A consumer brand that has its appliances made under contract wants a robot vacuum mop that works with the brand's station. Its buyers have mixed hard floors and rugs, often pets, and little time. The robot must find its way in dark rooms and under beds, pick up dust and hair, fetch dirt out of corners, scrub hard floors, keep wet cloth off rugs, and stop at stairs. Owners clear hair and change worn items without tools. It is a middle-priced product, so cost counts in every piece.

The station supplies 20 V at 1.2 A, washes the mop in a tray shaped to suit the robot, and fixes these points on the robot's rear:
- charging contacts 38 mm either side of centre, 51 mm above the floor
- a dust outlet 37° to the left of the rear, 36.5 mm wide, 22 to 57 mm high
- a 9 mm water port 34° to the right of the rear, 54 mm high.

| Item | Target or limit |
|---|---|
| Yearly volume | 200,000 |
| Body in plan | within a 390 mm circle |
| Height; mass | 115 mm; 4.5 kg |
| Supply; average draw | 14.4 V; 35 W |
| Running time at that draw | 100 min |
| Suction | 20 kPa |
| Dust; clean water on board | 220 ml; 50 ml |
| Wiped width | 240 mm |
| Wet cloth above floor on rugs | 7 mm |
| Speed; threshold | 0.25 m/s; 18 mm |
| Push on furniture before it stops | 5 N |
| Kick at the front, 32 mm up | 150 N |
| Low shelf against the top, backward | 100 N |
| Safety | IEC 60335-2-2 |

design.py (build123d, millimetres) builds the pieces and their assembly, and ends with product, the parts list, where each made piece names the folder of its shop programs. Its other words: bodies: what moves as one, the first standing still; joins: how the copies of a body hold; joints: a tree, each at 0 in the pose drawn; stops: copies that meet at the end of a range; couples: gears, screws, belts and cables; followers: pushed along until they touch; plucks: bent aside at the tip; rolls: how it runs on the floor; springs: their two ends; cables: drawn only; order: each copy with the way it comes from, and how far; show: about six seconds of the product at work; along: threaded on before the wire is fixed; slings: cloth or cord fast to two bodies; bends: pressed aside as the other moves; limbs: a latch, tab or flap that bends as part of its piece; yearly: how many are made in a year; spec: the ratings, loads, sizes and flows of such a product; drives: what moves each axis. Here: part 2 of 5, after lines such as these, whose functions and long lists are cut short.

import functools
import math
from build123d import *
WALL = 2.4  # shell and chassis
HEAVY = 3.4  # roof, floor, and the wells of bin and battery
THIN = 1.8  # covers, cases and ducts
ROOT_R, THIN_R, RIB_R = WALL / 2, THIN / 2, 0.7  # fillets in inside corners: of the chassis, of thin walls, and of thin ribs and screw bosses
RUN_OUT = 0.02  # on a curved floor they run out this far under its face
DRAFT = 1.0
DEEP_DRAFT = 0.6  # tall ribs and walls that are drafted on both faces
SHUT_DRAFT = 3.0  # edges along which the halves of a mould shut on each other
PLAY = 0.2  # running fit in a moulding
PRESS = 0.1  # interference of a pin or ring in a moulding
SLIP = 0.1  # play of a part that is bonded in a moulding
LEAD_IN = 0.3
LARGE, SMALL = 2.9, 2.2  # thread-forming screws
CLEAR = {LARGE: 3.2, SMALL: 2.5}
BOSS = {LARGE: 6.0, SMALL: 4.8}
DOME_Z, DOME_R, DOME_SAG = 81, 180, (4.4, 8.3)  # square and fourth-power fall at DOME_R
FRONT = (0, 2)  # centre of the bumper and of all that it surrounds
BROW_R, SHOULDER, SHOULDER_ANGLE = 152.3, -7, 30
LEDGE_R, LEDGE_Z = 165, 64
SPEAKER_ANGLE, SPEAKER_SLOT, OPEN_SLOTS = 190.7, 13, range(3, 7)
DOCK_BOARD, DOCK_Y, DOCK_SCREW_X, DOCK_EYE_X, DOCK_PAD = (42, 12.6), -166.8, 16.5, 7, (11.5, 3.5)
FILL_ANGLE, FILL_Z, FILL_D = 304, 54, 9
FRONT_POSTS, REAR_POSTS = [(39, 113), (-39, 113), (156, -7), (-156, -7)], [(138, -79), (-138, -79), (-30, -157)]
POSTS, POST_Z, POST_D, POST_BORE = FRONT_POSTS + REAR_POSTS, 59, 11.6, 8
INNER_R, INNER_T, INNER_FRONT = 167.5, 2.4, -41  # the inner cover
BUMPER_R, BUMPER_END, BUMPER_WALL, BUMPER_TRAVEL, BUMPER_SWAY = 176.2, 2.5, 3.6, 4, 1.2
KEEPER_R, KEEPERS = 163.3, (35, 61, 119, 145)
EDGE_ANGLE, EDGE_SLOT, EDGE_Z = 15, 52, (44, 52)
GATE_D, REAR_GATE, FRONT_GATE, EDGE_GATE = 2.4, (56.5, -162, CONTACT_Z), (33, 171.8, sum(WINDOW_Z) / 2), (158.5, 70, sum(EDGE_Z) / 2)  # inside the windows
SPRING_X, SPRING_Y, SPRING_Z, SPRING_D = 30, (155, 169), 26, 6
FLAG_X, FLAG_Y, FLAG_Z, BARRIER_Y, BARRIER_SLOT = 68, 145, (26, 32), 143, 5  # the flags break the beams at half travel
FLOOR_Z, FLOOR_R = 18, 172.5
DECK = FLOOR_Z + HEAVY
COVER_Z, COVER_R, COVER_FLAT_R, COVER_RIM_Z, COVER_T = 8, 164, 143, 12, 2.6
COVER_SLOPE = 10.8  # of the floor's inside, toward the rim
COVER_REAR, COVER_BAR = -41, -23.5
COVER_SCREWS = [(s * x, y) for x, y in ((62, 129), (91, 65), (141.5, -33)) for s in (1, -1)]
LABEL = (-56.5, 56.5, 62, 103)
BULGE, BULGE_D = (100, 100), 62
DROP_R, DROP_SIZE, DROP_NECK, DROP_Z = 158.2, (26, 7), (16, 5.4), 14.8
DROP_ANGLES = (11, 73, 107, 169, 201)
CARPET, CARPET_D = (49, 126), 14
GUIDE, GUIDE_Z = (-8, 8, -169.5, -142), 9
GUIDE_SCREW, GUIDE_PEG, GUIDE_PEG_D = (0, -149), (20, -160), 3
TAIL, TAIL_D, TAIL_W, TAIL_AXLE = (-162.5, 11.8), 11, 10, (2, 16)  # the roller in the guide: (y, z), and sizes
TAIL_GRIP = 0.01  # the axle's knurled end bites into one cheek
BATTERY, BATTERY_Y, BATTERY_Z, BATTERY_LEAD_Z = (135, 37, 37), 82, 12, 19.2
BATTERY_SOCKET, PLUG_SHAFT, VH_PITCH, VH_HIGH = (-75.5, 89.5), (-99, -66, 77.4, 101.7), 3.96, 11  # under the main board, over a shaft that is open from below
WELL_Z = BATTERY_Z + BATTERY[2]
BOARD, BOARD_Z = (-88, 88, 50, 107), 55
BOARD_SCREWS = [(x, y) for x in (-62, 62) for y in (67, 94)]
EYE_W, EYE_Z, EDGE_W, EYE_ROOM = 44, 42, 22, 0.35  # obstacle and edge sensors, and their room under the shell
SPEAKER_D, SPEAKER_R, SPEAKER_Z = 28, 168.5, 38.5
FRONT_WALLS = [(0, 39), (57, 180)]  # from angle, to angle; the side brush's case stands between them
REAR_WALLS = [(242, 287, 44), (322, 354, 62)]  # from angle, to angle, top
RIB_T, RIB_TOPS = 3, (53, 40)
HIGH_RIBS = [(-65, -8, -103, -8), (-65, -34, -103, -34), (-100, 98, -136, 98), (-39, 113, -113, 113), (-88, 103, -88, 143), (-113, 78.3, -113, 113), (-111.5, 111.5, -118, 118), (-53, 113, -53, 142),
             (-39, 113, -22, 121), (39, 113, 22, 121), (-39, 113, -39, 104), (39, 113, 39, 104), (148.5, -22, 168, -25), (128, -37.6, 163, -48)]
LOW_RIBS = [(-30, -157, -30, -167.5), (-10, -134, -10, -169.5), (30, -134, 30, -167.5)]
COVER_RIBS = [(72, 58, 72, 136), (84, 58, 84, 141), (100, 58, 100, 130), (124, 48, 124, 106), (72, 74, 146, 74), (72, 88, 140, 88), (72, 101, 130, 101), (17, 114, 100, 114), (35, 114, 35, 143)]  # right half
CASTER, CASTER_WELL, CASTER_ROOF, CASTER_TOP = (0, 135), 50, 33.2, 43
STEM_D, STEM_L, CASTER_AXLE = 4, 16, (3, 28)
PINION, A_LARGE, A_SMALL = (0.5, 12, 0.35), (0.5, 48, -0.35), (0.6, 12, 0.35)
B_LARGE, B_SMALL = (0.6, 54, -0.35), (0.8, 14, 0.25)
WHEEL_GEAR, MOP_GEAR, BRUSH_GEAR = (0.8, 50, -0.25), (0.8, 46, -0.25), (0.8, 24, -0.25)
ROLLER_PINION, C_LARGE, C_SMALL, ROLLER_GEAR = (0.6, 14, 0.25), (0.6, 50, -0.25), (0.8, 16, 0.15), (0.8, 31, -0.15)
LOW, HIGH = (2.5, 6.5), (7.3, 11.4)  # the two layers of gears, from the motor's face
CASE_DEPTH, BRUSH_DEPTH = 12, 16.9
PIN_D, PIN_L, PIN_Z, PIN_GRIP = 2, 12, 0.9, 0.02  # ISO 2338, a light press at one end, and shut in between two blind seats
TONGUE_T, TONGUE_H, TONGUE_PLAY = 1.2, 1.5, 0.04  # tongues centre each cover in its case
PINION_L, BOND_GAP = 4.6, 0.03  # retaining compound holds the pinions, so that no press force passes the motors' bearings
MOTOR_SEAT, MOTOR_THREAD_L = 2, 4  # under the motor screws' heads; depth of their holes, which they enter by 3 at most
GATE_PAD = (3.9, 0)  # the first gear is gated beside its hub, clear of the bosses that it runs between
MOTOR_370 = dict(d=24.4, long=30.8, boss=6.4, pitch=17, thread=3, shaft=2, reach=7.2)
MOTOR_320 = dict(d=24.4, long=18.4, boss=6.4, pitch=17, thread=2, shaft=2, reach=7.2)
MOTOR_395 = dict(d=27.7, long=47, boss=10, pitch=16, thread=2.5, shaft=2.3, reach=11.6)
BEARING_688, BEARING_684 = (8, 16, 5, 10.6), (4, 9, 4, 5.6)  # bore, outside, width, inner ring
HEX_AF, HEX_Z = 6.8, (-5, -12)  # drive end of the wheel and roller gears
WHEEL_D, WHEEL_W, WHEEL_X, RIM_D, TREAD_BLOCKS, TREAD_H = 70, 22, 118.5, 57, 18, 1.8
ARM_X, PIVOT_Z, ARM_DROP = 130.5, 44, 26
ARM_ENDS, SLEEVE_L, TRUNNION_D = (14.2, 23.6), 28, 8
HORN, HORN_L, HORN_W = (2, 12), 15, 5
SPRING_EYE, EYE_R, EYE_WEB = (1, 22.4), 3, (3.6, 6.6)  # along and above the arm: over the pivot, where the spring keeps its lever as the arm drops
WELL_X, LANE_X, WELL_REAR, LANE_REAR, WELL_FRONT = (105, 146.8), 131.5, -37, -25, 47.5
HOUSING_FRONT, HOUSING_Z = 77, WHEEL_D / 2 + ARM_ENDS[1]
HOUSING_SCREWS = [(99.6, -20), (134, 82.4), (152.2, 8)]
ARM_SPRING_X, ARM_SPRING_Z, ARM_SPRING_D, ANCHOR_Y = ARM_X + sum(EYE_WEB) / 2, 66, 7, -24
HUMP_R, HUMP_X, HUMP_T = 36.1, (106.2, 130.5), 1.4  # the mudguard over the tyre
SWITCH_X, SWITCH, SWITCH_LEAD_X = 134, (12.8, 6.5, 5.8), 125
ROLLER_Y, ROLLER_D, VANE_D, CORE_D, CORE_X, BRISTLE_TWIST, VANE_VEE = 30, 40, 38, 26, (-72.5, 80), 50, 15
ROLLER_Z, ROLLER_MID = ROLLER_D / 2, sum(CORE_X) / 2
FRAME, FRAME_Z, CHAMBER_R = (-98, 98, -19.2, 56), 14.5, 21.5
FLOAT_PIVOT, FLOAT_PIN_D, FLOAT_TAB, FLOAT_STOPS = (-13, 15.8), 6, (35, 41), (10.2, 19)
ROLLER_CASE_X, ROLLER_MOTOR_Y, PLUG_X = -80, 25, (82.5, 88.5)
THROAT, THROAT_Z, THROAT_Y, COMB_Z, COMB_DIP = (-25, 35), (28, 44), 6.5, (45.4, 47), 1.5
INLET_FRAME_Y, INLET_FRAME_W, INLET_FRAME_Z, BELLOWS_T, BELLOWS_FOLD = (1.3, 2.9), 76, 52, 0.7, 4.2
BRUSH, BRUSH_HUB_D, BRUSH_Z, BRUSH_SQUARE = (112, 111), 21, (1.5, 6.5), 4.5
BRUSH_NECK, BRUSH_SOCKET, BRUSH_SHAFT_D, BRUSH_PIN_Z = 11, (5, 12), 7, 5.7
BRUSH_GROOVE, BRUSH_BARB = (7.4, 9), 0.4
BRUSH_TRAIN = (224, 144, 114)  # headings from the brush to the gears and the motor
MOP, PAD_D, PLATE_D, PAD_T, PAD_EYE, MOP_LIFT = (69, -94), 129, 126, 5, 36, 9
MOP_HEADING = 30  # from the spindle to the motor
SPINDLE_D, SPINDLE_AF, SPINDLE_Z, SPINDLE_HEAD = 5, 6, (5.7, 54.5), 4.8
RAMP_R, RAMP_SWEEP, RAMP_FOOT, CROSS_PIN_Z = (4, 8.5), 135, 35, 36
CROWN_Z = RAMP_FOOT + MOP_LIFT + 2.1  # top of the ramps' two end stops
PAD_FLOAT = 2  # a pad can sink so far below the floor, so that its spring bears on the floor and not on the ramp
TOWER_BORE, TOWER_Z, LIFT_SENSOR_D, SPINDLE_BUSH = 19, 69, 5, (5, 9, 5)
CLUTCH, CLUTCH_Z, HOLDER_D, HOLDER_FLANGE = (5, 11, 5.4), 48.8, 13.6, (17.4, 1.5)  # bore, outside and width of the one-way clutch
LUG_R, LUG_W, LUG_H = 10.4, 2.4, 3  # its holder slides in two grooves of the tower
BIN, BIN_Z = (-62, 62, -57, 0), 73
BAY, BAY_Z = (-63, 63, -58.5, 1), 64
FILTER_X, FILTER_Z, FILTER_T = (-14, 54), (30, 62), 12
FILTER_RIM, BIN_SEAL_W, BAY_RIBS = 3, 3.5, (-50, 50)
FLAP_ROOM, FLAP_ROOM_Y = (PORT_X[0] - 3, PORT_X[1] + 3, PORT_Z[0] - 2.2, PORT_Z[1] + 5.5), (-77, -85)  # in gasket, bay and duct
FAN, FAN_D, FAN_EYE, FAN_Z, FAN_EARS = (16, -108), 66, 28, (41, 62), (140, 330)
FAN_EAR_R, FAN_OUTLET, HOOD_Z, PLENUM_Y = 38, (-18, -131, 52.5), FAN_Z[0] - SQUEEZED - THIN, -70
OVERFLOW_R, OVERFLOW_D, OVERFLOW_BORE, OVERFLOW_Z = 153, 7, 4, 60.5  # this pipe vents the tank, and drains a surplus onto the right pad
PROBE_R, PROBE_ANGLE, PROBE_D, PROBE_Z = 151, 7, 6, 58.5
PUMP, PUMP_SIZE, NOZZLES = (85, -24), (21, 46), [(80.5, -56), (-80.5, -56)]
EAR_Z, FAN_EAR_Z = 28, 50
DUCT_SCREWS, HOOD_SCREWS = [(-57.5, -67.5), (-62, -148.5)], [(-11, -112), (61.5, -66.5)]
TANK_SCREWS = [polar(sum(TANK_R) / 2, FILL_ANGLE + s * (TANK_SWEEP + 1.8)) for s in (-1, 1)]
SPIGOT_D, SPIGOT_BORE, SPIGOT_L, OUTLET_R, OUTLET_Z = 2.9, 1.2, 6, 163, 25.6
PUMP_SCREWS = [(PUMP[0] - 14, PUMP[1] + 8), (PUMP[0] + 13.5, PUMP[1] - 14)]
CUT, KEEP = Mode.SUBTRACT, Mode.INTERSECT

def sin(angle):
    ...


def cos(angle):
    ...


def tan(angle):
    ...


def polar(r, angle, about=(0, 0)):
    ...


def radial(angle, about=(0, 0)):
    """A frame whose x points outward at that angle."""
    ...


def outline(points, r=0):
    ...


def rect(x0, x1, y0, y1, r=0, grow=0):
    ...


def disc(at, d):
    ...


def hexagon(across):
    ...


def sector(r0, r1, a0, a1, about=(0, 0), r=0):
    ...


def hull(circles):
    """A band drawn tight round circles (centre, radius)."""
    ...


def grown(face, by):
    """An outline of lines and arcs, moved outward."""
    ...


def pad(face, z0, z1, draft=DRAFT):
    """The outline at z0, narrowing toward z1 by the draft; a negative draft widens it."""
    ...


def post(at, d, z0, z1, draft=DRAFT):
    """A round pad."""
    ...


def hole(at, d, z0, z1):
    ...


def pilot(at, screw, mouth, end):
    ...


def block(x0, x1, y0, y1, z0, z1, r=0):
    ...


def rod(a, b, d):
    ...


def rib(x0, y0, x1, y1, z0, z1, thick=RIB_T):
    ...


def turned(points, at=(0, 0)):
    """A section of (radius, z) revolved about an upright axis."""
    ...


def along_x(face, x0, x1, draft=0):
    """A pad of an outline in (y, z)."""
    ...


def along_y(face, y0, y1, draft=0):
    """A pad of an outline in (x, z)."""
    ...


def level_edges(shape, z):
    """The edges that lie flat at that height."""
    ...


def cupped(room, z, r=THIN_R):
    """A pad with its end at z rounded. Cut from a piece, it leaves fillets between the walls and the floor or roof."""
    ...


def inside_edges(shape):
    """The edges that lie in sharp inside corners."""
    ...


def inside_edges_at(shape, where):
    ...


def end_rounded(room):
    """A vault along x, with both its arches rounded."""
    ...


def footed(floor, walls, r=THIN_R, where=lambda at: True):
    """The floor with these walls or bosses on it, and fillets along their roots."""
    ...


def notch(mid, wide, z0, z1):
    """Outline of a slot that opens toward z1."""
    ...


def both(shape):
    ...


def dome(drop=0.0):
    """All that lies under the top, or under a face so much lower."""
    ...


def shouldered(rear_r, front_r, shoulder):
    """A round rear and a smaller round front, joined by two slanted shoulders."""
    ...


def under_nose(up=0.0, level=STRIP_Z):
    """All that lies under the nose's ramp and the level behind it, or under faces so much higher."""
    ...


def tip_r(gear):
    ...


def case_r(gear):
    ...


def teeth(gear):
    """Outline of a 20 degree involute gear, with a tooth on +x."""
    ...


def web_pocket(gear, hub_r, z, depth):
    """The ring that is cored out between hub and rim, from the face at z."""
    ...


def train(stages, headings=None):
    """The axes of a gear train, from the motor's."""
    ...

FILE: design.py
def phases(stages, axes):
    """How far each shaft is turned so that its teeth lie in the gaps of the next, with the last at 0."""
    turns = [0]
    for (small, large), a, b in reversed(list(zip(stages, axes, axes[1:]))):
        line = math.degrees(math.atan2(b[1] - a[1], b[0] - a[0]))
        turns.insert(0, (line + (line + 180 - turns[0]) * large[1] / small[1] + 180 / small[1]) % (360 / small[1]))
    return turns


FIRST_STAGES = [(PINION, A_LARGE), (A_SMALL, B_LARGE)]
WHEEL_STAGES, MOP_STAGES, BRUSH_STAGES = ([*FIRST_STAGES, (B_SMALL, last)] for last in (WHEEL_GEAR, MOP_GEAR, BRUSH_GEAR))
ROLLER_STAGES = [(ROLLER_PINION, C_LARGE), (C_SMALL, ROLLER_GEAR)]
WHEEL_AXES, MOP_AXES, ROLLER_AXES = train(WHEEL_STAGES), train(MOP_STAGES), train(ROLLER_STAGES)
BRUSH_AXES = train(BRUSH_STAGES, [BRUSH_TRAIN[2] - a for a in BRUSH_TRAIN[::-1]])

ARM_L = WHEEL_AXES[-1][0]
ARM_TILT = math.degrees(math.asin((PIVOT_Z - WHEEL_D / 2) / ARM_L))
PIVOT_Y = ARM_L * cos(ARM_TILT)
STOP_Y = PIVOT_Y - HORN[0] * cos(ARM_TILT + ARM_DROP) + HORN[1] * sin(ARM_TILT + ARM_DROP)
ROLLER_MOTOR_Z = ROLLER_Z + math.sqrt(ROLLER_AXES[-1][0] ** 2 - (ROLLER_Y - ROLLER_MOTOR_Y) ** 2)
MOP_Z, BRUSH_CASE_Z = DECK + THIN + CASE_DEPTH, DECK + THIN + BRUSH_DEPTH

# each case: its outline, the screws that close it, the ears that hold it, and the cover's tongues (circle, from angle, to angle), about the motor's axis
WHEEL_CASE = dict(circles=[((0, 0), ARM_ENDS[0]), (WHEEL_AXES[2], case_r(B_LARGE) + 0.8), (WHEEL_AXES[3], ARM_ENDS[1])], axes=WHEEL_AXES, motor=MOTOR_370, depth=CASE_DEPTH,
                  screws=[(21.5, 14.6), (21.5, -14.6), (44.5, 18.2), (44.5, -18.2)], ears=[], tongues=[(0, 110, 250), (2, -80, 80)])
MOP_CASE = dict(circles=[((0, 0), 14), (MOP_AXES[2], case_r(B_LARGE) + 0.6), (MOP_AXES[3], case_r(MOP_GEAR))], axes=MOP_AXES, motor=MOTOR_370, depth=CASE_DEPTH,
                screws=[(-8.5, 6.5), (44, 17.4), (44, -17.4)], ears=[(14, 21), (14, -21), (-18, 0)], tongues=[(0, 101, 122), (0, 166, 258), (2, -80, 80)], pins_in_cover=True)
BRUSH_CASE = dict(circles=[((0, 0), 13.5), (BRUSH_AXES[1], case_r(A_LARGE)), (BRUSH_AXES[2], case_r(B_LARGE)), (BRUSH_AXES[3], case_r(BRUSH_GEAR))], axes=BRUSH_AXES, motor=MOTOR_320, depth=BRUSH_DEPTH,
                  screws=[(-8.5, 6.5), (7, -15.5), (41, -27.5)], ears=[(2, 17.5), (54, -19.5)], tongues=[(0, 98, 122), (0, 166, 222), (2, 50, 150)])
ROLLER_CASE = dict(circles=[((0, 0), 13.5), (ROLLER_AXES[1], case_r(C_LARGE)), (ROLLER_AXES[2], case_r(ROLLER_GEAR))], axes=ROLLER_AXES, motor=MOTOR_395, depth=CASE_DEPTH,
                   screws=[(4, 12.5), (4, -12.5), (31.5, 14.6), (31.5, -14.6)], ears=[], tongues=[(0, 110, 250), (2, -75, 75)])
ROLLER_CASE_SCREWS = [(22, 12), (22, -12)]


def arm_place(side):
    return Plane((side * ARM_X, PIVOT_Y, PIVOT_Z), x_dir=(0, -cos(ARM_TILT), -sin(ARM_TILT)), z_dir=(side, 0, 0)).location


def hanging(output, heading, axes, z):
    """The frame of a gear case that lies flat with its motor on top."""
    turn = Plane((0, 0, z), x_dir=(-cos(heading), -sin(heading), 0), z_dir=(0, 0, -1)).location
    off = (turn * Pos(*axes[-1])).position
    return Pos(output[0] - off.X, output[1] - off.Y) * turn


def mop_place(side):
    return hanging((side * MOP[0], MOP[1]), 90 - side * (90 - MOP_HEADING), MOP_AXES, MOP_Z)


BRUSH_PLACE = hanging(BRUSH, BRUSH_TRAIN[2], BRUSH_AXES, BRUSH_CASE_Z)
ROLLER_PLACE = Plane((ROLLER_CASE_X, ROLLER_MOTOR_Y, ROLLER_MOTOR_Z), x_dir=(0, ROLLER_Y - ROLLER_MOTOR_Y, ROLLER_Z - ROLLER_MOTOR_Z), z_dir=(-1, 0, 0)).location


def plan_of(place, at):
    point = (place * Pos(*at)).position
    return point.X, point.Y


def pinion(gear, bore):
    with BuildPart() as part:
        extrude(teeth(gear), PINION_L)
        add([hole((0, 0), bore, 0, PINION_L), post((0, 0), bore + 2 * LEAD_IN, 0, LEAD_IN + 0.2, 45)], mode=CUT)
    return part.part


def make_pinion():
    return pinion(PINION, MOTOR_370["shaft"] + BOND_GAP)


def make_roller_pinion():
    return pinion(ROLLER_PINION, MOTOR_395["shaft"] + BOND_GAP)


def cluster(large, small, large_z, small_z):
    """Two gears in one, which run on a pin."""
    outside, inside = large_z if large_z[0] < small_z[0] else large_z[::-1]
    depth = math.copysign(1.1, inside - outside)
    with BuildPart() as gear:
        add([pad(teeth(large), *large_z, 0), pad(teeth(small), *small_z, 0)])
        add([web_pocket(large, 3, outside, depth), web_pocket(large, tip_r(small) + 0.5, inside, -depth), hole((0, 0), PIN_D + PLAY, LOW[0], HIGH[1])], mode=CUT)
    return gear.part


def make_first_gear():
    with BuildPart() as gear:
        add(cluster(A_LARGE, A_SMALL, LOW, (LOW[1], HIGH[1])))
        add(post(GATE_PAD, GATE_D, LOW[0] + 1.5, LOW[0], 5))
    return gear.part


def make_second_gear():
    return cluster(B_LARGE, B_SMALL, HIGH, (LOW[0], HIGH[0]))


def make_roller_cluster():
    return cluster(C_LARGE, C_SMALL, HIGH, (LOW[0], HIGH[0]))


def axle_gear(gear, journal):
    """A last gear in one with its axle: a bearing seat and a hexagon on one side, a journal on the other."""
    with BuildPart() as part:
        add(pad(teeth(gear), LOW[0], LOW[1] + 0.3, 0))
        add([web_pocket(gear, 5.2, LOW[0], 1.2), web_pocket(gear, 4.8, LOW[1] + 0.3, -1.2)], mode=CUT)
        add([hole((0, 0), BEARING_688[3] - 0.6, 0, LOW[0]), hole((0, 0), BEARING_688[0] + PRESS, HEX_Z[0], 0), pad(hexagon(HEX_AF), *HEX_Z, DEEP_DRAFT)])
        add([post((0, 0), journal + 2, LOW[1], CASE_DEPTH - 0.6) if journal > 5 else post((0, 0), journal, LOW[1], CASE_DEPTH - 0.6, DEEP_DRAFT), hole((0, 0), journal - 1, LOW[1], CASE_DEPTH + THIN - 0.2)])
        add([pilot((0, 0), LARGE, HEX_Z[1], -2.5), post((0, 0), journal - 2.8, CASE_DEPTH + THIN, -1, DEEP_DRAFT)], mode=CUT)
    return part.part


def make_wheel_gear():
    return axle_gear(WHEEL_GEAR, 7)


def make_roller_gear():
    return axle_gear(ROLLER_GEAR, 5)


def brush_square(grow=0.0):
    half = BRUSH_SQUARE / 2
    return rect(-half, half, -half, half, 0.5, grow)


def make_brush_gear():
    top, foot = HIGH[1] + 0.5, BRUSH_CASE_Z - BRUSH_SOCKET[1]
    with BuildPart() as gear:
        add(pad(teeth(BRUSH_GEAR), top, BRUSH_DEPTH - 0.6, 0))
        add([post((0, 0), BRUSH_SHAFT_D, top, foot, DEEP_DRAFT), pad(brush_square(), foot, BRUSH_CASE_Z - BRUSH_SOCKET[0], DEEP_DRAFT)])
        add([post((0, 0), 3.2, top, foot - 1), web_pocket(BRUSH_GEAR, 4, BRUSH_DEPTH - 0.6, -2)], mode=CUT)
        groove = [BRUSH_CASE_Z - z for z in BRUSH_GROOVE]
        add(pad(brush_square(1), *groove, 0).cut(pad(brush_square(-BRUSH_BARB - 0.1), *groove, 0)), mode=CUT)  # the brush snaps in here
    return gear.part


def ramp(z0, z1, a0, a1):
    """A wedge to cut from the lift gear's crown, whose underside climbs from z0 to z1."""
    steps = max(round(abs(a1 - a0) / 15), 2)
    sections = []
    for k in range(steps + 1):
        a, z = a0 + (a1 - a0) * k / steps, z0 + (z1 - z0) * k / steps
        sections.append(Wire.make_polygon([(*polar(r, a), h) for r, h in ((RAMP_R[0] - 1, z), (RAMP_R[1] + 1, z), (RAMP_R[1] + 1, z + 15), (RAMP_R[0] - 1, z + 15))]))
    return Solid.make_loft(sections)


def mop_gear(hand):
    """The last gear of a mop drive, upright, with two ramps that lift the spindle when it runs backward."""
    top, foot = MOP_Z - LOW[0], MOP_Z - LOW[1] - 0.3
    with BuildPart() as gear:
        add(post((0, 0), 2 * RAMP_R[1], top, CROWN_Z))
        add(post((0, 0), 2 * RAMP_R[0] + 2, top, CROWN_Z, -DRAFT), mode=CUT)
        with BuildPart() as track:
            add(ramp(RAMP_FOOT - PAD_FLOAT - 0.1, RAMP_FOOT + MOP_LIFT - 0.3, 0, RAMP_SWEEP))
            add([radial(a) * pad(rect(0, RAMP_R[1] + 2, -PIN_D / 2 - 0.03, PIN_D / 2 + 0.03), RAMP_FOOT + lift, CROWN_Z + 1, -DEEP_DRAFT) for a, lift in ((0, -PAD_FLOAT), (RAMP_SWEEP, MOP_LIFT - 0.25))])
        add([radial(a) * track.part for a in (0, 180)], mode=CUT)
        add([pad(teeth(MOP_GEAR), foot, top, 0), hole((0, 0), 9, foot - 0.4, foot)])
        add([web_pocket(MOP_GEAR, RAMP_R[1] + 0.3, top, -1.2), web_pocket(MOP_GEAR, 5, foot, 1.2), hole((0, 0), SPINDLE_D + PLAY, foot - 1, top)], mode=CUT)
        if hand < 0:
            mirror(about=Plane.XZ, mode=Mode.REPLACE)
    return gear.part


def make_right_mop_gear():
    return mop_gear(1)


def make_left_mop_gear():
    return mop_gear(-1)


def case_plan(case, grow=0.0):
    return hull([(at, r + grow) for at, r in case["circles"]])


def motor_holes(motor):
    return [(0, s * motor["pitch"] / 2) for s in (1, -1)]


def pin_seat(at, mouth, end, tight):
    """A pin is pressed into one seat, so that it stands upright; the other seat finds it with a lead-in."""
    r, lead = ((PIN_D - PIN_GRIP) / 2, 0.15) if tight else ((PIN_D + 0.05) / 2, 0.4)
    return turned([(0, mouth), (r + lead, mouth), (r, mouth + math.copysign(lead, end - mouth)), (r, end), (0, end)], at)


def gear_case(case, pins=None):
    """The tray of a gear case, with the motor's seat, pin bosses, screw bosses and ears. pins: boss height and pin depth."""
    motor, depth = case["motor"], case["depth"]
    pins = list(zip(case["axes"][1:-1], pins or [(LOW[0] - 0.2, PIN_Z)] * 2))
    with BuildPart() as part:
        add(pad(case_plan(case, 0.15), 0, depth, 0.7))
        add([pad(hull([(at, 3.6), (min(case["axes"], key=lambda a: math.dist(a, at)), 8)]), 0, THIN, 0) for at in case["ears"]] + [post((0, 0), 10, 0, THIN)])
        add(cupped(pad(case_plan(case, -THIN), THIN, depth, -0.7), THIN), mode=CUT)
        add([post(at, BOSS[SMALL], 0, depth, 0.7) for at in case["screws"]] + [post(at, 5.5, THIN, top) for at, (top, _) in pins])
        add([hole(at, motor["thread"] + 2.4, THIN, MOTOR_SEAT) for at in motor_holes(motor)])
        cuts = [pilot(at, SMALL, depth, THIN) for at in case["screws"]] + [pin_seat(at, top, z, not case.get("pins_in_cover")) for at, (top, z) in pins]
        cuts += [hole(at, CLEAR[LARGE], 0, THIN) for at in case["ears"]] + [hole(at, motor["thread"] + 0.3, 0, MOTOR_SEAT) for at in motor_holes(motor)]
        add([*cuts, hole((0, 0), motor["boss"] + 0.1, 0, THIN)], mode=CUT)
    return part.part


def gear_cover(case, bosses=None):
    """The plate that closes a gear case. bosses: where each pin boss begins, and where its pin ends."""
    depth = case["depth"]
    pins = list(zip(case["axes"][1:-1], bosses or [(HIGH[1] + 0.2, PIN_Z + PIN_L)] * 2))
    with BuildPart() as part:
        add([pad(case_plan(case), depth, depth + THIN, 0), *(hole(at, BOSS[SMALL], depth, depth + THIN) for at in case["screws"])])
        add([post(at, 5.5, depth, z) for at, (z, _) in pins])
        for k, a0, a1 in case["tongues"]:
            at, r = case["circles"][k]
            outside = r - THIN + (depth - THIN) * tan(0.7) - TONGUE_PLAY
            add(pad(sector(outside - TONGUE_T, outside, a0, a1, at), depth, depth - TONGUE_H, 5))
        add([pin_seat(at, z, end + 0.05, case.get("pins_in_cover")) for at, (z, end) in pins] + [hole(at, CLEAR[SMALL], depth, depth + THIN) for at in case["screws"]], mode=CUT)
    return part.part


def bearing_boss(at, stock):
    """The boss for a 688 bearing on the motor's side of a case, and its bore."""
    _, outside, wide, _ = BEARING_688
    r = (outside - PRESS) / 2 - stock
    seat = [(0, -wide), (r + stock + LEAD_IN, -wide), (r, LEAD_IN + stock - wide), (r, 0), (outside / 2 - 1.4, 0), (outside / 2 - 1.4, THIN), (0, THIN)]
    return post(at, outside + 4, 0, -wide), turned(seat, at)


def horn(side):
    lean = ARM_TILT + ARM_DROP
    tip = polar(HORN_L, 90 - lean, HORN)
    points = [HORN, tip, polar(HORN_W, -lean, tip), (HORN[0] + HORN_W / cos(lean) + 1.6, HORN[1] + 2)]
    return outline([(u, side * v) for u, v in points], 0.6)


def hook_slot(side):
    """This thins the spring's horn behind its eye to a web, round which the hook fits."""
    eye = (SPRING_EYE[0], -side * SPRING_EYE[1])
    return pad(hull([(eye, 1.25), (polar(7, -side * (ARM_TILT + ARM_DROP / 2), eye), 3.4)]), EYE_WEB[0], 0, -SHUT_DRAFT)


def wheel_arm(side, stock):
    boss, seat = bearing_boss(WHEEL_AXES[-1], stock)
    eye = (SPRING_EYE[0], -side * SPRING_EYE[1])
    horns = [pad(horn(side), 0, CASE_DEPTH - 0.5, DEEP_DRAFT), pad(hull([(eye, EYE_R), ((1.5, -side * 10), 5)]), 0, EYE_WEB[1], DEEP_DRAFT)]
    with BuildPart() as arm:
        add(gear_case(WHEEL_CASE))
        add([shape.cut(pad(case_plan(WHEEL_CASE, -1), 0, CASE_DEPTH, 0)) for shape in horns])  # the first ends the drop and presses the switch, the second takes the spring
        add(boss)
        fillet([e for e in inside_edges(arm.part) if e in level_edges(arm.part, 0)], THIN_R)
        sleeve = post((0, 0), 2 * ARM_ENDS[0] + 0.3, 0, -SLEEVE_L, DEEP_DRAFT)  # the motor's sleeve is the inner trunnion
        over_tray = pad(sector(ARM_ENDS[0] - 1, ARM_ENDS[0] + 1.2, -75, 75), PIN_Z / 2, -2, 0)  # there is room for a fillet only here
        add([sleeve, footed(hole((0, 0), 4 * ARM_ENDS[0], 0, THIN), [sleeve]).intersect(over_tray).solids()[0]])
        add([seat, cupped(post((0, 0), MOTOR_370["d"] + 0.3, 0, -SLEEVE_L, -DEEP_DRAFT), 0), hole(eye, 2, *EYE_WEB), hook_slot(side), post((1.2, -side * 17), 3.6, EYE_WEB[1], THIN)], mode=CUT)
    return arm.part


def make_right_wheel_arm(stock=0.0):
    return wheel_arm(1, stock)


def make_left_wheel_arm(stock=0.0):
    return wheel_arm(-1, stock)


def make_arm_cover():
    face, collar = CASE_DEPTH + THIN, WELL_X[1] - ARM_X - PLAY
    with BuildPart() as cover:
        add(gear_cover(WHEEL_CASE))
        add([hole((0, 0), TRUNNION_D + 3, face, collar), hole((0, 0), TRUNNION_D, collar, collar + WALL + PLAY), hole(WHEEL_AXES[-1], 10, CASE_DEPTH - 0.4, CASE_DEPTH)])
        add([post((0, 0), TRUNNION_D - 3, collar + WALL + PLAY, face), hole(WHEEL_AXES[-1], 6 + PLAY, CASE_DEPTH - 1, face)], mode=CUT)
    return cover.part


def make_roller_case(stock=0.0):
    boss, seat = bearing_boss(ROLLER_AXES[-1], stock)
    with BuildPart() as case:
        add(gear_case(ROLLER_CASE))
        add(boss)
        add([seat, *(hole(at, CLEAR[SMALL], 0, THIN) for at in ROLLER_CASE_SCREWS)], mode=CUT)
    return case.part


def float_tab(x0, x1):
    """Ends the roller housing's float, on the bottom cover and under the chassis."""
    return along_x(rect(*FLOAT_TAB, FRAME_Z, FRAME_Z + 2, 0.3), x0, x1, DEEP_DRAFT)

def make_roller_case_cover():
    with BuildPart() as cover:
        add(gear_cover(ROLLER_CASE))
        add([hole(ROLLER_AXES[-1], 7, CASE_DEPTH - 0.4, CASE_DEPTH), ROLLER_PLACE.inverse() * float_tab(ROLLER_CASE_X - CASE_DEPTH - THIN, FRAME[0] - 4)])
        add(hole(ROLLER_AXES[-1], 4 + PLAY, CASE_DEPTH - 1, CASE_DEPTH + THIN), mode=CUT)
    return cover.part


def make_mop_case():
    at, top = MOP_AXES[-1], MOP_Z - TOWER_Z
    end = MOP_Z - CLUTCH_Z - LUG_H - MOP_LIFT - 0.5
    groove = Pos(*at) * rect(-LUG_R, LUG_R, -LUG_W / 2, LUG_W / 2, 0.4, PLAY)
    with BuildPart() as case:
        add(gear_case(MOP_CASE))
        add([cupped(post(at, TOWER_BORE + 2 * THIN + 0.4, 0, top, DEEP_DRAFT), top, THIN_R + THIN), pad(grown(groove, THIN), end - THIN, 0, -DEEP_DRAFT)])
        fillet([e for e in inside_edges(case.part) if e in level_edges(case.part, 0)], THIN_R)
        add([cupped(post(at, TOWER_BORE + 0.3, THIN, top + THIN, DEEP_DRAFT), top + THIN).cut(post(at, 8.4, top + THIN, top + THIN + 2)), pad(groove, end, THIN, -DEEP_DRAFT)], mode=CUT)
        add(hole(at, LIFT_SENSOR_D + SLIP, top, top + THIN + 2), mode=CUT)
    return case.part


def make_mop_case_cover():
    at, (bore, outside, long) = MOP_AXES[-1], SPINDLE_BUSH
    top = LOW[1] + 0.8
    with BuildPart() as cover:
        add(gear_cover(MOP_CASE))
        add([post(at, outside + 4, CASE_DEPTH, top), hole(at, outside + 3, CASE_DEPTH, top + long + 2.9)])
        add(turned([(0, top), (outside / 2 + 0.3, top), ((outside - PRESS) / 2, top + 0.3), ((outside - PRESS) / 2, top + long), (3.8, top + long), (3.8, top + long + 1.9),
                    (bore / 2 + 0.2, top + long + 1.9), (bore / 2 + 0.2, top + long + 3), (0, top + long + 3)], at), mode=CUT)  # bush seat and O-ring groove
    return cover.part


def make_brush_case():
    out, second = Vector(BRUSH_AXES[-1]), Vector(BRUSH_AXES[-2])
    thrust = out + (out - second).normalized() * 4.6
    with BuildPart() as case:
        add(gear_case(BRUSH_CASE, [(LOW[0] - 0.2, PIN_Z), (HIGH[0] - 0.2, BRUSH_PIN_Z)]))
        add(post((thrust.X, thrust.Y), 3.6, THIN, HIGH[1] + 0.3))  # keeps the last gear down
    return case.part


def make_brush_case_cover():
    at, end = BRUSH_AXES[-1], BRUSH_CASE_Z - BRUSH_SOCKET[1] - 0.4
    with BuildPart() as cover:
        add(gear_cover(BRUSH_CASE, [(HIGH[1] + 0.2, PIN_Z + PIN_L), (BRUSH_DEPTH - 0.5, BRUSH_PIN_Z + PIN_L)]))
        add([post(at, BRUSH_SHAFT_D + 4.4, BRUSH_DEPTH, z) for z in (BRUSH_DEPTH - 0.5, end)])
        add(post(at, BRUSH_SHAFT_D + 0.15, BRUSH_DEPTH - 0.5, end, DEEP_DRAFT), mode=CUT)
    return cover.part


# ================================================================ chassis and bottom cover
def well_plan(grow=0.0):
    """The opening of the right wheel and its arm."""
    (x0, x1), g = WELL_X, grow
    return outline([(x0 - g, WELL_REAR - g), (LANE_X + g, WELL_REAR - g), (LANE_X + g, LANE_REAR - g), (x1 + g, LANE_REAR - g), (x1 + g, STOP_Y + 3 + g / 6),
                    (x1 - 3 + 0.75 * g, HOUSING_FRONT + g), (x0 - g, HOUSING_FRONT + g)], 2 + max(g, 0) / 2)


def saddles():
    """The seats of an arm's two trunnions, to be cut from the walls of the well or of the housing."""
    axis = lambda x: (x, PIVOT_Y, PIVOT_Z)
    return [rod(axis(WELL_X[0] - 5), axis(WELL_X[0] + 2), 2 * ARM_ENDS[0] + 0.1), rod(axis(WELL_X[1] - 2), axis(WELL_X[1] + WALL + 0.5), TRUNNION_D + PLAY)]


def drop_place(angle):
    return radial(angle, FRONT) * Location((DROP_R if angle < 180 else FLOOR_R - 5, 0, 0), (0, 0, 90))


def drop_plan(size, grow=0.0):
    return rect(-size[0] / 2, size[0] / 2, -size[1] / 2, size[1] / 2, 1, grow)


def floor_screws():
    """Bosses on the floor, as (place, top, screw)."""
    ears = [(plan_of(mop_place(s), at), MOP_Z - THIN, LARGE) for s in (1, -1) for at in MOP_CASE["ears"]]
    ears += [(plan_of(BRUSH_PLACE, at), BRUSH_CASE_Z - THIN, LARGE) for at in BRUSH_CASE["ears"]]
    return ears + [(at, EAR_Z, LARGE) for at in DUCT_SCREWS + HOOD_SCREWS + TANK_SCREWS + PUMP_SCREWS]


def plug_shaft():
    """A finger reaches up this shaft, beside the pack, to the battery's socket."""
    return pad(rect(*PLUG_SHAFT, 1.5), FLOOR_Z, BOARD_Z)


def on_deck(walls, r=ROOT_R, where=lambda at: True):
    """Walls or bosses with fillets at their roots, on a floor that is yet to be trimmed."""
    return footed(block(-DOME_R, DOME_R, -DOME_R, DOME_R, FLOOR_Z, DECK), walls, r, where)


def blended(solids):
    """Walls, ribs and posts that stand together, with the upright corners between them rounded."""
    with BuildPart() as joined:
        add(solids)
        fillet([edge for edge in inside_edges(joined.part) if edge.bounding_box().size.Z > 8], RIB_R)
    return joined.part


def make_chassis():
    x, y = BATTERY[0] / 2 + 1.2, BATTERY[1] / 2 + 1.2
    battery = rect(-x, x, BATTERY_Y - y, BATTERY_Y + y, 2.5)
    inner_r, rear_r, toe = LEDGE_R - 2.6, FLOOR_R - 4.2, DECK + ROOT_R + 0.1
    front = [pad(sector(inner_r, LEDGE_R, a, b, FRONT), DECK, LEDGE_Z, DEEP_DRAFT) for a, b in FRONT_WALLS]
    rear = [pad(sector(rear_r, FLOOR_R - 1.2, a, b), DECK, top, DEEP_DRAFT) for a, b, top in REAR_WALLS]
    well_wall, posts = pad(well_plan(WALL + 0.25), DECK, PIVOT_Z, DEEP_DRAFT), [post(at, POST_D, DECK, POST_Z) for at in POSTS]
    bay_wall = pad(rect(*BAY, 4, HEAVY), DECK, BAY_Z, DEEP_DRAFT).cut(pad(rect(*BAY, 2), DECK, BAY_Z, -DEEP_DRAFT))
    with BuildPart() as wall:  # the front wall behind the bumper
        add(on_deck(front, THIN_R, lambda at: math.dist((at.X, at.Y), FRONT) < inner_r + 0.1))
        cuts = [radial(90, FRONT) * along_x(notch(0, EYE_W, EYE_Z, LEDGE_Z + 1), 150, DOME_R), radial(EDGE_ANGLE - 6, FRONT) * along_x(notch(0, EDGE_W, EYE_Z, LEDGE_Z + 1), 150, DOME_R)]
        cuts += both(along_y(notch(SPRING_X, SPRING_D + 0.6, SPRING_Z - 3.2, LEDGE_Z + 1), 150, DOME_R)) + both(along_y(notch(FLAG_X, BARRIER_SLOT + 0.4, FLAG_Z[0] - 1, LEDGE_Z + 1), 130, DOME_R))
        add(cuts, mode=CUT)
    with BuildPart() as well:  # lower half of the right wheel's well
        # bosses, and webs that leave no thin blades of steel between them and the wall
        bosses = [pad(hull([(at, BOSS[LARGE] / 2), ((at[0] + 3.5 * u, at[1] + 3.5 * v), BOSS[LARGE] / 2)]), PIVOT_Z, DECK, -DEEP_DRAFT) for at, (u, v) in zip(HOUSING_SCREWS, ((1, 0), (0, -1), (-1, 0)))]
        add(blended([well_wall, *bosses]))
        add(on_deck([well_wall]))
        add(on_deck(bosses, THIN_R))
        u, v = FRONT_POSTS[2]
        add([pad(rect(WELL_X[1] + 1, x1, y0, y1), DECK, PIVOT_Z, DEEP_DRAFT) for x1, y0, y1 in ((u - 3, v - 3, v + 3), (u - 2, PIVOT_Y + 4, HOUSING_FRONT - 6))])
        add([pad(well_plan(), PIVOT_Z, DECK, DEEP_DRAFT), *saddles(), along_y(notch(SWITCH_LEAD_X, 3, DECK, PIVOT_Z + 1), HOUSING_FRONT - 2, HOUSING_FRONT + 4.5)], mode=CUT)
        add(hole(FRONT, 2 * LEDGE_R - 1, FLOOR_Z, PIVOT_Z), mode=KEEP)
    with BuildPart() as bay:
        add(on_deck([bay_wall]))
        rebate = outline([(BAY[3] - 2, DECK), (INLET_FRAME_Y[1] + 0.05, DECK), (INLET_FRAME_Y[1] + 0.3, INLET_FRAME_Z), (BAY[3] + 4, INLET_FRAME_Z), (BAY[3] + 4, BAY_Z + 1), (BAY[3] - 2, BAY_Z + 1)])
        inlet = lambda wide: along_y(notch(sum(THROAT) / 2, wide, DECK, BAY_Z + 1), BAY[3] - 2, BAY[3] + 5)
        add([inlet(INLET_FRAME_W - 6), inlet(INLET_FRAME_W + 2 * SLIP).intersect(along_x(rebate, *BAY[:2])).solids()[0],
             *(along_y(notch(sum(xs) / 2, xs[1] - xs[0], z, BAY_Z + 1), BAY[2] + 1, BAY[2] - 4) for xs, z in ((FILTER_X, FILTER_Z[0]), (FLAP_ROOM[:2], FLAP_ROOM[2])))], mode=CUT)
        add([pad(rect(x - 1.5, x + 1.5, BIN[3] - bin_wall(DECK) + 0.1, BAY[3] + 1.6), DECK, BAY_Z - 4, DEEP_DRAFT) for x in BAY_RIBS])  # these hold the bin against its gasket
    blades = [rib(*ends, DECK, top) for group, top in zip((HIGH_RIBS, LOW_RIBS), RIB_TOPS) for ends in group]
    blades = [blade.intersect(hole(FRONT, inner_r + LEDGE_R, DECK, LEDGE_Z)).solids()[0] if blade.center().Y > 0 else blade for blade in blades]
    boxes = [pad(rect(-x, x, BATTERY_Y - y, BATTERY_Y + y, 4, HEAVY), DECK, WELL_Z + HEAVY), pad(rect(*PLUG_SHAFT, 3, WALL), DECK, WELL_Z + HEAVY)]
    with BuildPart() as ribs:
        add(blended([*blades, *boxes, *front, *rear, *both(well_wall), bay_wall, *posts]))
        near = [pad(hull([(ends[:2], RIB_T + 1), (ends[2:], RIB_T + 1)]), DECK, LEDGE_Z, 0) for ends in HIGH_RIBS + LOW_RIBS]
        add(pad(rect(-x, x, BATTERY_Y - y, BATTERY_Y + y, 6, HEAVY + 1), DECK, LEDGE_Z, 0).fuse(pad(rect(*PLUG_SHAFT, 4, WALL + 0.5), DECK, LEDGE_Z, 0), *near), mode=KEEP)  # of the walls, only what the ribs blend into
        add(on_deck(blades))
        add(both(pad(well_plan(WALL + 0.5), PIVOT_Z, LEDGE_Z, -DRAFT)) + both(pad(well_plan(), PIVOT_Z, DECK, DEEP_DRAFT)), mode=CUT)
    with BuildPart() as chassis:
        add([wall.part, bay.part, *both(well.part), ribs.part])
        roof = CASTER_ROOF + WALL
        caster = footed(post(CASTER, CASTER_WELL + 2 * WALL, DECK, roof), [post(CASTER, 9, roof, CASTER_TOP)], ROOT_R)
        add(on_deck([*boxes, caster]))
        add(on_deck(rear, where=lambda at: math.hypot(at.X, at.Y) < rear_r + 0.1))
        # posts for the shell, and bosses
        add(on_deck(posts, THIN_R))
        add(on_deck([post(at, BOSS[d], top, DECK, -DRAFT) for at, top, d in floor_screws()] + [post(at, BOSS[LARGE], EAR_Z + 1, DECK, -DRAFT) for at in COVER_SCREWS + [GUIDE_SCREW]], RIB_R))
        add([post(at, BOSS[SMALL], BOARD_Z, WELL_Z + 1, -DRAFT) for at in BOARD_SCREWS])
        # channels of the bumper springs, the speaker's wall, drip nozzles and switch pins
        channel = pad(rect(SPRING_X - 4.9, SPRING_X + 4.9, SPRING_Y[0] - 2, FRONT[1] + math.sqrt((inner_r + 1.4) ** 2 - SPRING_X**2)), DECK, SPRING_Z + 4).cut(pad(rect(SPRING_X - 3.2, SPRING_X + 3.2, SPRING_Y[0], DOME_R), SPRING_Z + 4.1, SPRING_Z - 3.2, DEEP_DRAFT))
        speaker = pad(rect(SPEAKER_R, SPEAKER_R + 2.2, -16, 16), DECK, SPEAKER_Z + 13, DEEP_DRAFT).cut(along_x(notch(0, SPEAKER_D - 6, SPEAKER_Z - 11, LEDGE_Z), SPEAKER_R - 1, DOME_R))
        add([*both(channel), on_deck([radial(SPEAKER_ANGLE) * speaker], THIN_R, lambda at: math.hypot(at.X, at.Y) < SPEAKER_R + 0.1), *(post(at, SPIGOT_D + 0.3, DECK, DECK + SPIGOT_L) for at in NOZZLES)])
        add([hole((s * (SWITCH_X - 4 + k * 3.25), STOP_Y + SWITCH[1] - 1), 2 - SLIP, DECK, DECK + 3) for s in (1, -1) for k in (1, -1)])
        add(block(-DOME_R, DOME_R, -DOME_R, DOME_R, FLOOR_Z, toe).cut(pad(shouldered(FLOOR_R, LEDGE_R + 0.2, SHOULDER - 2), FLOOR_Z, toe)), mode=CUT)  # the floor's outline
        # wells and openings
        add([cupped(pad(battery, FLOOR_Z, WELL_Z), WELL_Z, ROOT_R), cupped(post(CASTER, CASTER_WELL, FLOOR_Z, CASTER_ROOF), CASTER_ROOF, ROOT_R), *(post(at, POST_BORE, FLOOR_Z, POST_Z - WALL) for at in POSTS)], mode=CUT)
        opening = outline([(WELL_X[0] + 0.6, WELL_REAR + 0.6), (LANE_X - 0.6, WELL_REAR + 0.6), (LANE_X - 0.6, LANE_REAR + 0.6), (WELL_X[1] - 0.4, LANE_REAR + 0.6), (WELL_X[1] - 0.4, STOP_Y - 8), (WELL_X[1] - 3.5, STOP_Y - 8),
                           (WELL_X[1] - 3.5, STOP_Y), (ARM_X - 1, STOP_Y), (ARM_X - 1, WELL_FRONT), (WELL_X[0] + 0.6, WELL_FRONT)], 1)
        cuts = [*both(pad(opening, FLOOR_Z, DECK)), pad(rect(FRAME[0] - 1, FRAME[1] + 1, THROAT_Y - 1.5, FRAME[3] + 1.2, 2), FLOOR_Z, toe), block(FRAME[0] - 5, FRAME[1] + 5, FRAME[2] - 1, FRAME[3] + 1.5, FLOOR_Z, FLOAT_STOPS[1])]
        cuts += [drop_place(a) * pad(drop_plan(DROP_NECK, 0.15), FLOOR_Z, DECK) for a in DROP_ANGLES] + [post(CARPET, CARPET_D + 0.3, DECK, FLOOR_Z)]
        cuts += [pad(rect(s * FLAG_X - 4.15, s * FLAG_X + 4.15, BARRIER_Y - 2.65, BARRIER_Y + 2.65), DECK, FLOOR_Z) for s in (1, -1)]
        cuts += [post(BRUSH, BRUSH_SHAFT_D + 5, DECK, FLOOR_Z), *(post((s * MOP[0], MOP[1]), SPINDLE_BUSH[1] + 3.5, DECK, FLOOR_Z) for s in (1, -1))]
        cuts += [post(plan_of(place, at), 4.8, DECK, FLOOR_Z) for place, case in ((mop_place(1), MOP_CASE), (mop_place(-1), MOP_CASE), (BRUSH_PLACE, BRUSH_CASE)) for at in case["screws"]]
        cuts += [post(CASTER, STEM_D + PLAY, CASTER_TOP - 4, CASTER_ROOF, -DEEP_DRAFT), hole(CASTER, STEM_D + PLAY, CASTER_TOP - 4, CASTER_TOP), plug_shaft(), *(post(at, SPIGOT_BORE, DECK + SPIGOT_L, FLOOR_Z, -DRAFT) for at in NOZZLES)]
        cuts += [post(polar(OVERFLOW_R, FILL_ANGLE), OVERFLOW_D + 0.6, DECK, FLOOR_Z), post(GUIDE_PEG, GUIDE_PEG_D + PLAY, FLOOR_Z, DECK)]
        cuts += [hole(at, CLEAR[LARGE], POST_Z - WALL, POST_Z) for at in POSTS] + [pilot(at, LARGE, FLOOR_Z, EAR_Z - 0.6) for at in COVER_SCREWS + [GUIDE_SCREW]]
        cuts += [pilot(at, d, top, FLOOR_Z + 1.6) for at, top, d in floor_screws()] + [pilot((s * u, v), LARGE, PIVOT_Z, DECK + 1) for u, v in HOUSING_SCREWS for s in (1, -1)]
        add(cuts + [pilot(at, SMALL, BOARD_Z, WELL_Z + 0.6) for at in BOARD_SCREWS], mode=CUT)
    return chassis.part


def cover_openings(grow=0.0):
    """Outlines of the openings: for the wheels and the rear, the roller, the caster, and the bumper's keepers."""
    half = [(DOME_R, -DOME_R), (DOME_R, COVER_REAR), (LANE_X + 1, COVER_REAR), (LANE_X + 1, LANE_REAR), (WELL_X[1] + 0.4, LANE_REAR), (WELL_X[1] + 0.4, WELL_FRONT), (WELL_X[0], WELL_FRONT), (WELL_X[0], COVER_BAR)]
    rear = outline(half + [(-x, y) for x, y in half[::-1]], 3)
    keepers = [hull([(polar(KEEPER_R, a, (0, FRONT[1] - back)), 3.6 + grow) for back in (0, BUMPER_TRAVEL)] + [(polar(DOME_R, a, FRONT), 9 + grow)]) for a in KEEPERS]
    return [grown(rear, grow), rect(*FRAME, 2 + grow, 1 + grow), disc(CASTER, CASTER_WELL + 2 * grow), *keepers]


def cover_body():
    """The bottom cover's outside."""
    section = [(0, COVER_Z), (COVER_FLAT_R, COVER_Z), (COVER_R - 0.2, COVER_RIM_Z), (COVER_R, FLOOR_Z), (0, FLOOR_Z)]
    return turned(section, FRONT).cut(under_nose(0, COVER_Z - 2), *(pad(face, FLOOR_Z + 0.01, COVER_Z - 2, -DRAFT) for face in cover_openings()))


def cover_notches():
    """Room for the dropped arms, and the seats of the roller housing's stops and pivots. The mould shuts off along all their sides."""
    arm, wall = (ARM_X + WELL_X[1]) / 2 - 0.3, (FRAME[1], FRAME[1] + 4)
    lean = lambda xs, ys, z: pad(rect(*xs, *ys), z, FLOOR_Z, -SHUT_DRAFT)
    (y, z), r = FLOAT_PIVOT, FLOAT_PIN_D / 2 + 0.1
    pivot = along_x(hull([((y, z), r), ((y, z + 10), r + 10 * sin(SHUT_DRAFT))]), wall[0] - 1, wall[1] + 1).intersect(lean(wall, (y - 2 * r, y + 2 * r), z - r - 0.5)).solids()[0]
    return [*both(lean((arm - 9.2, arm + 9.2), (WELL_FRONT - 4, WELL_FRONT + 4), FLOOR_Z - 7)), *both(lean(wall, (FLOAT_TAB[0] - 1, FLOAT_TAB[1] + 1), FLOAT_STOPS[0])), *both(pivot)]


def make_bottom_cover():
    z, foot, far, tall = COVER_Z + COVER_T, COVER_Z - 2, 1.5 * DOME_R, 45
    floor = Pos(*FRONT) * turned([(0, 0), (0, z), (COVER_FLAT_R, z), (far, z + (far - COVER_FLAT_R) * tan(COVER_SLOPE)), (far, 0)]).rotate(Axis.Z, -90)
    floor = floor.fillet(20, level_edges(floor, z))
    rear, *walls = [pad(face, foot, tall) for face in cover_openings(THIN + (FLOOR_Z - foot) * tan(DRAFT))]
    ribs = lambda lengthwise: [side for ends in COVER_RIBS if (ends[0] == ends[2]) == lengthwise for side in both(rib(*ends, COVER_Z + 1, FLOOR_Z, THIN))]
    rim = hole(FRONT, 2 * DOME_R, foot, FLOOR_Z + 2).cut(post(FRONT, 2 * (COVER_R - THIN + 0.1), FLOOR_Z + 2, foot, 3))
    bosses = [post(at, 9, FLOOR_Z, COVER_Z + 1.6, -DRAFT) for at in COVER_SCREWS]
    collars = [drop_place(a) * pad(drop_plan(DROP_SIZE, 2.2), COVER_Z, FLOOR_Z + 2) for a in DROP_ANGLES[:4]]  # round the drop sensors
    with BuildPart() as within:  # the floor, and all that stands on it
        add([floor, under_nose(COVER_T, foot)])
        for group, r in (([rim], THIN_R), ([rear], THIN_R), (walls, THIN_R), (ribs(True), RIB_R), (ribs(False), RIB_R), (bosses, RIB_R), (collars, RIB_R)):
            add(footed(Pos(0, 0, -RUN_OUT) * floor, group, r))
    with BuildPart() as cover:
        add(cover_body())
        add(turned([(0, COVER_Z - 0.8), (BULGE_D / 2 - 6, COVER_Z - 0.8), (BULGE_D / 2, COVER_Z + 0.4), (BULGE_D / 2, COVER_RIM_Z + 1), (0, COVER_RIM_Z + 1)], BULGE).intersect(post(FRONT, 2 * COVER_FLAT_R + 4, COVER_Z + 1.5, COVER_Z - 2, 30)).solids()[0])
        add(within.part, mode=KEEP)
        cuts = [turned([(0, COVER_Z - 1), (3.2, COVER_Z - 1), (3, FLOOR_Z - 2), (CLEAR[LARGE] / 2, FLOOR_Z - 2), (CLEAR[LARGE] / 2, FLOOR_Z), (0, FLOOR_Z)], at) for at in COVER_SCREWS]
        cuts += [block(*LABEL, COVER_Z - 1, COVER_Z + 0.4, 3), post(CARPET, CARPET_D + 0.5, COVER_Z - 1, FLOOR_Z, -DRAFT), post(BRUSH, BRUSH_NECK + 1.2, COVER_Z - 2, FLOOR_Z, -DRAFT)]
        cuts += [drop_place(a) * pad(drop_plan(DROP_SIZE, 0.15), COVER_Z, FLOOR_Z, -DEEP_DRAFT) for a in DROP_ANGLES[:4]]
        add(cuts + cover_notches(), mode=CUT)
    return cover.part


def tail_bore(x0, x1):
    return rod((x0, *TAIL), (x1, *TAIL), TAIL_AXLE[0] - TAIL_GRIP)


def make_rear_guide():
    """The skid between the pads, which rides into the station. Its roller lands before the lifted pads do if the robot rocks back."""
    foot, window = GUIDE_Z, rect(-TAIL_W / 2, TAIL_W / 2, TAIL[0] - TAIL_D / 2, TAIL[0] + TAIL_D / 2, 0.5, PLAY)
    with BuildPart() as guide:
        add(pad(outline([(-42, -165), (-14, -139), (14, -139), (42, -165), (14, -171.5), (-14, -171.5)], 2), FLOOR_Z - THIN, FLOOR_Z, 0))
        add([pad(rect(*GUIDE, 2), FLOOR_Z, foot), hole(GUIDE_PEG, GUIDE_PEG_D, FLOOR_Z, FLOOR_Z + 2.5)])
        add([pad(window, foot, FLOOR_Z, -DEEP_DRAFT), pad(rect(GUIDE[0] + 2.2, GUIDE[1] - 2.2, TAIL[0] + 4, GUIDE_SCREW[1] - 4.7, 0.5), FLOOR_Z, foot + THIN)], mode=CUT)
        add([turned([(0, foot), (3.1, foot), (3, FLOOR_Z - 2), (CLEAR[LARGE] / 2, FLOOR_Z - 2), (CLEAR[LARGE] / 2, FLOOR_Z), (0, FLOOR_Z)], GUIDE_SCREW), tail_bore(-10, 10)], mode=CUT)
    return guide.part


def make_tail_roller():
    r, w, bore = TAIL_D / 2, TAIL_W / 2, (TAIL_AXLE[0] + PLAY) / 2
    with BuildPart() as roller:
        with BuildSketch(Plane.XZ):
            with BuildLine():
                ThreePointArc((r - 0.6, -w), (r, 0), (r - 0.6, w))
                Polyline((r - 0.6, w), (bore + 0.1, w), (bore, 0), (bore + 0.1, -w), (r - 0.6, -w))
            make_face()
        revolve(axis=Axis.Z)
    return roller.part


def make_inner_cover():
    """Closes the wet and noisy rear compartment; the leads to the rear lie on top of it."""
    top, tongue = BAY_Z + INNER_T, WELL_X[0] - WALL - 2
    plan = outline([(DOME_R, -DOME_R), (DOME_R, INNER_FRONT), (tongue, INNER_FRONT), (tongue, -4), (BAY[1] + 1, -4), (BAY[1] + 1, PLENUM_Y - 3), (FILTER_X[0] - 4, PLENUM_Y - 3), (FILTER_X[0] - 4, BAY[2] - 1),
                    (BAY[0] - 1, BAY[2] - 1), (BAY[0] - 1, -4), (-tongue, -4), (-tongue, INNER_FRONT), (-DOME_R, INNER_FRONT), (-DOME_R, -DOME_R)], 2)
    with BuildPart() as cover:
        add(pad(plan, BAY_Z, top))
        add(post((0, 0), 2 * INNER_R, BAY_Z, top), mode=KEEP)
        add([post(at, POST_D + 0.6, BAY_Z, POST_Z) for at in REAR_POSTS])  # cups, which the shell's screws clamp
        cuts = [post(at, POST_BORE, top, POST_Z + 2) for at in REAR_POSTS] + [hole(at, CLEAR[LARGE], POST_Z, POST_Z + 2) for at in REAR_POSTS]
        cuts += [post(at, d, top, BAY_Z) for s in (1, -1) for at, d in ((plan_of(mop_place(s), (0, 0)), MOTOR_370["d"] + 1.6), ((s * MOP[0], MOP[1]), TOWER_BORE + 6))]
        cuts += [pad(hull([(at, 5), ((at[0] - math.copysign(8, at[0]), at[1] - 6), 5)]), top, BAY_Z) for at in NOZZLES]  # the lift sensors' leads come up here
        cuts += [post(polar(PROBE_R, FILL_ANGLE + PROBE_ANGLE), PROBE_D + 6, top, BAY_Z), pad(rect(-DOCK_BOARD[0] / 2 - 1.5, DOCK_BOARD[0] / 2 + 1.5, -DOME_R, DOCK_Y + 14, 2), top, BAY_Z)]
        add([*cuts, post(FAN, 42, top, BAY_Z)], mode=CUT)
    return cover.part


# ================================================================ wheels and caster
def over_tyre(wall=0.0):
    """The room under the mudguard, or its outside."""
    plan = rect(*HUMP_X, -WHEEL_D, WHEEL_D, grow=wall)
    return pad(plan, HOUSING_Z - 0.5 + wall, DOME_Z, DEEP_DRAFT).intersect(along_x(disc((0, WHEEL_D / 2), 2 * (HUMP_R + wall)), 0, DOME_R)).solids()[0]


def housing_room():
    relief = block(ARM_X - 2, ARM_X + CASE_DEPTH - 0.2, LANE_REAR + 1, PIVOT_Y + 6, HOUSING_Z - 1, HOUSING_Z + 0.5)  # the arm stops with its cover only
    lean = pad(rect(WELL_X[0] - 5, WELL_X[1] + WALL + 0.5, 0, DOME_R), PIVOT_Z, HOUSING_Z + 2, SHUT_DRAFT)
    return [cupped(pad(well_plan(), PIVOT_Z, HOUSING_Z), HOUSING_Z), relief, *(saddle.intersect(lean).solids()[0] for saddle in saddles())]


def open_corner():
    """The chassis' wall closes this corner of a wheel housing."""
    return pad(rect(WELL_X[1] - 7, DOME_R, STOP_Y + 0.5, DOME_R), PIVOT_Z, HOUSING_Z + 2, -SHUT_DRAFT)

def wheel_housing(side):
    top = HOUSING_Z + 2
    with BuildPart() as housing:
        add(pad(well_plan(WALL), PIVOT_Z, top))
        add([pad(hull([(at, 3.4), ((at[0] + (WHEEL_X - at[0]) / 4, at[1] + (30 - at[1]) / 12), 3.4)]), PIVOT_Z, PIVOT_Z + 2, 0) for at in HOUSING_SCREWS])
        add(post(FRONT, 2 * LEDGE_R - 5.6, PIVOT_Z, top + 1, DEEP_DRAFT), mode=KEEP)
        add([*housing_room(), open_corner()], mode=CUT)
        add([hole(at, CLEAR[LARGE], PIVOT_Z, PIVOT_Z + 2) for at in HOUSING_SCREWS], mode=CUT)
        add(over_tyre(HUMP_T))
        # spring and horn lie in a trough, whose walls reach up to the shell
        x0, x1, front = ARM_SPRING_X - ARM_SPRING_D / 2 - 0.3, ARM_SPRING_X + ARM_SPRING_D / 2 + 0.3, PIVOT_Y + 3
        trough = outline([(x0, ANCHOR_Y), (x1, ANCHOR_Y), (x1, front), (ARM_X - 0.6, front), (ARM_X - 0.6, HUMP_R - 2), (x0, HUMP_R - 2)])
        walls = pad(grown(trough, HUMP_T + 0.2), top - 1, DOME_Z, DEEP_DRAFT).fuse(pad(rect(x0, x1, ANCHOR_Y - 3, ANCHOR_Y - 1), top - 1, DOME_Z, DEEP_DRAFT))
        brow = pad(rect(ARM_SPRING_X - 2, DOME_R, WELL_FRONT, DOME_R), top - 1, DOME_Z, -DEEP_DRAFT)  # the shell's brow closes this corner
        add(walls.intersect(dome(HEAVY + 0.5)).solids()[0].cut(brow))
        fillet(inside_edges_at(housing.part, lambda at: at.X > x1 and at.Y > ANCHOR_Y and abs(at.Z - top) < 0.1), THIN_R)
        slot = pad(trough, top, HOUSING_Z - 0.5, 0).intersect(block(0, DOME_R, 0, DOME_R, 0, DOME_Z)).solids()[0]
        add([end_rounded(over_tyre()), slot, pad(trough, top, DOME_Z, -DEEP_DRAFT), along_y(notch(ARM_SPRING_X, 1.2, ARM_SPRING_Z, DOME_Z), ANCHOR_Y - 4, ANCHOR_Y + 1)], mode=CUT)  # the spring hooks into the notch
        if side < 0:
            mirror(about=Plane.YZ, mode=Mode.REPLACE)
    return housing.part


def make_right_wheel_housing():
    return wheel_housing(1)


def make_left_wheel_housing():
    return wheel_housing(-1)


WHEEL_Z = (WHEEL_X - ARM_X - WHEEL_W / 2, WHEEL_X - ARM_X + WHEEL_W / 2)  # in the arm's frame


def hub_outside():
    z0, z1 = WHEEL_Z
    return [(RIM_D / 2 - 0.2, z0), (RIM_D / 2, z1)]


def make_wheel_hub():
    (z0, z1), r, seat = WHEEL_Z, RIM_D / 2, HEX_Z[1]
    with BuildPart() as hub:
        with BuildSketch(Plane.XZ):
            Polygon((CLEAR[LARGE] / 2, seat - 2), (4, seat - 2), (5, z0), *hub_outside(), (r - 1.9, z1), (r - 2.3, z0 + 2), (6.8, z0 + 2), (5.9, seat), (5.3, HEX_Z[0]), (CLEAR[LARGE] / 2, HEX_Z[0]), align=None)
        revolve(axis=Axis.Z)
        fillet(level_edges(hub.part, z0 + 2), THIN_R)
        add([radial(60 * k + 30) * pad(rect(5.6, r - 1.5, -0.75, 0.75), z0 + 1, z0 + 9, 0.7) for k in range(6)])
        add(pad(hexagon(HEX_AF + 0.06), *HEX_Z, DEEP_DRAFT), mode=CUT)
    return hub.part


def make_tyre():
    (z0, z1), r, step = WHEEL_Z, WHEEL_D / 2, 360 / TREAD_BLOCKS
    mid = (z0 + z1) / 2
    with BuildPart() as tyre:
        add(turned([*hub_outside(), (r - TREAD_H - 0.2, z1), (r - TREAD_H, mid), (r - TREAD_H - 0.2, z0)]))
        add([pad(sector(r - TREAD_H - 1, r, a - 0.3 * step, a + 0.3 * step), mid, end) for end, shift in ((z0, 0), (z1, 0.5)) for a in ((k + shift) * step for k in range(TREAD_BLOCKS))])
    return tyre.part


FORK_TOP = CASTER_ROOF - 1  # a knock tips the bowl's rim against the roof, which spares the stem
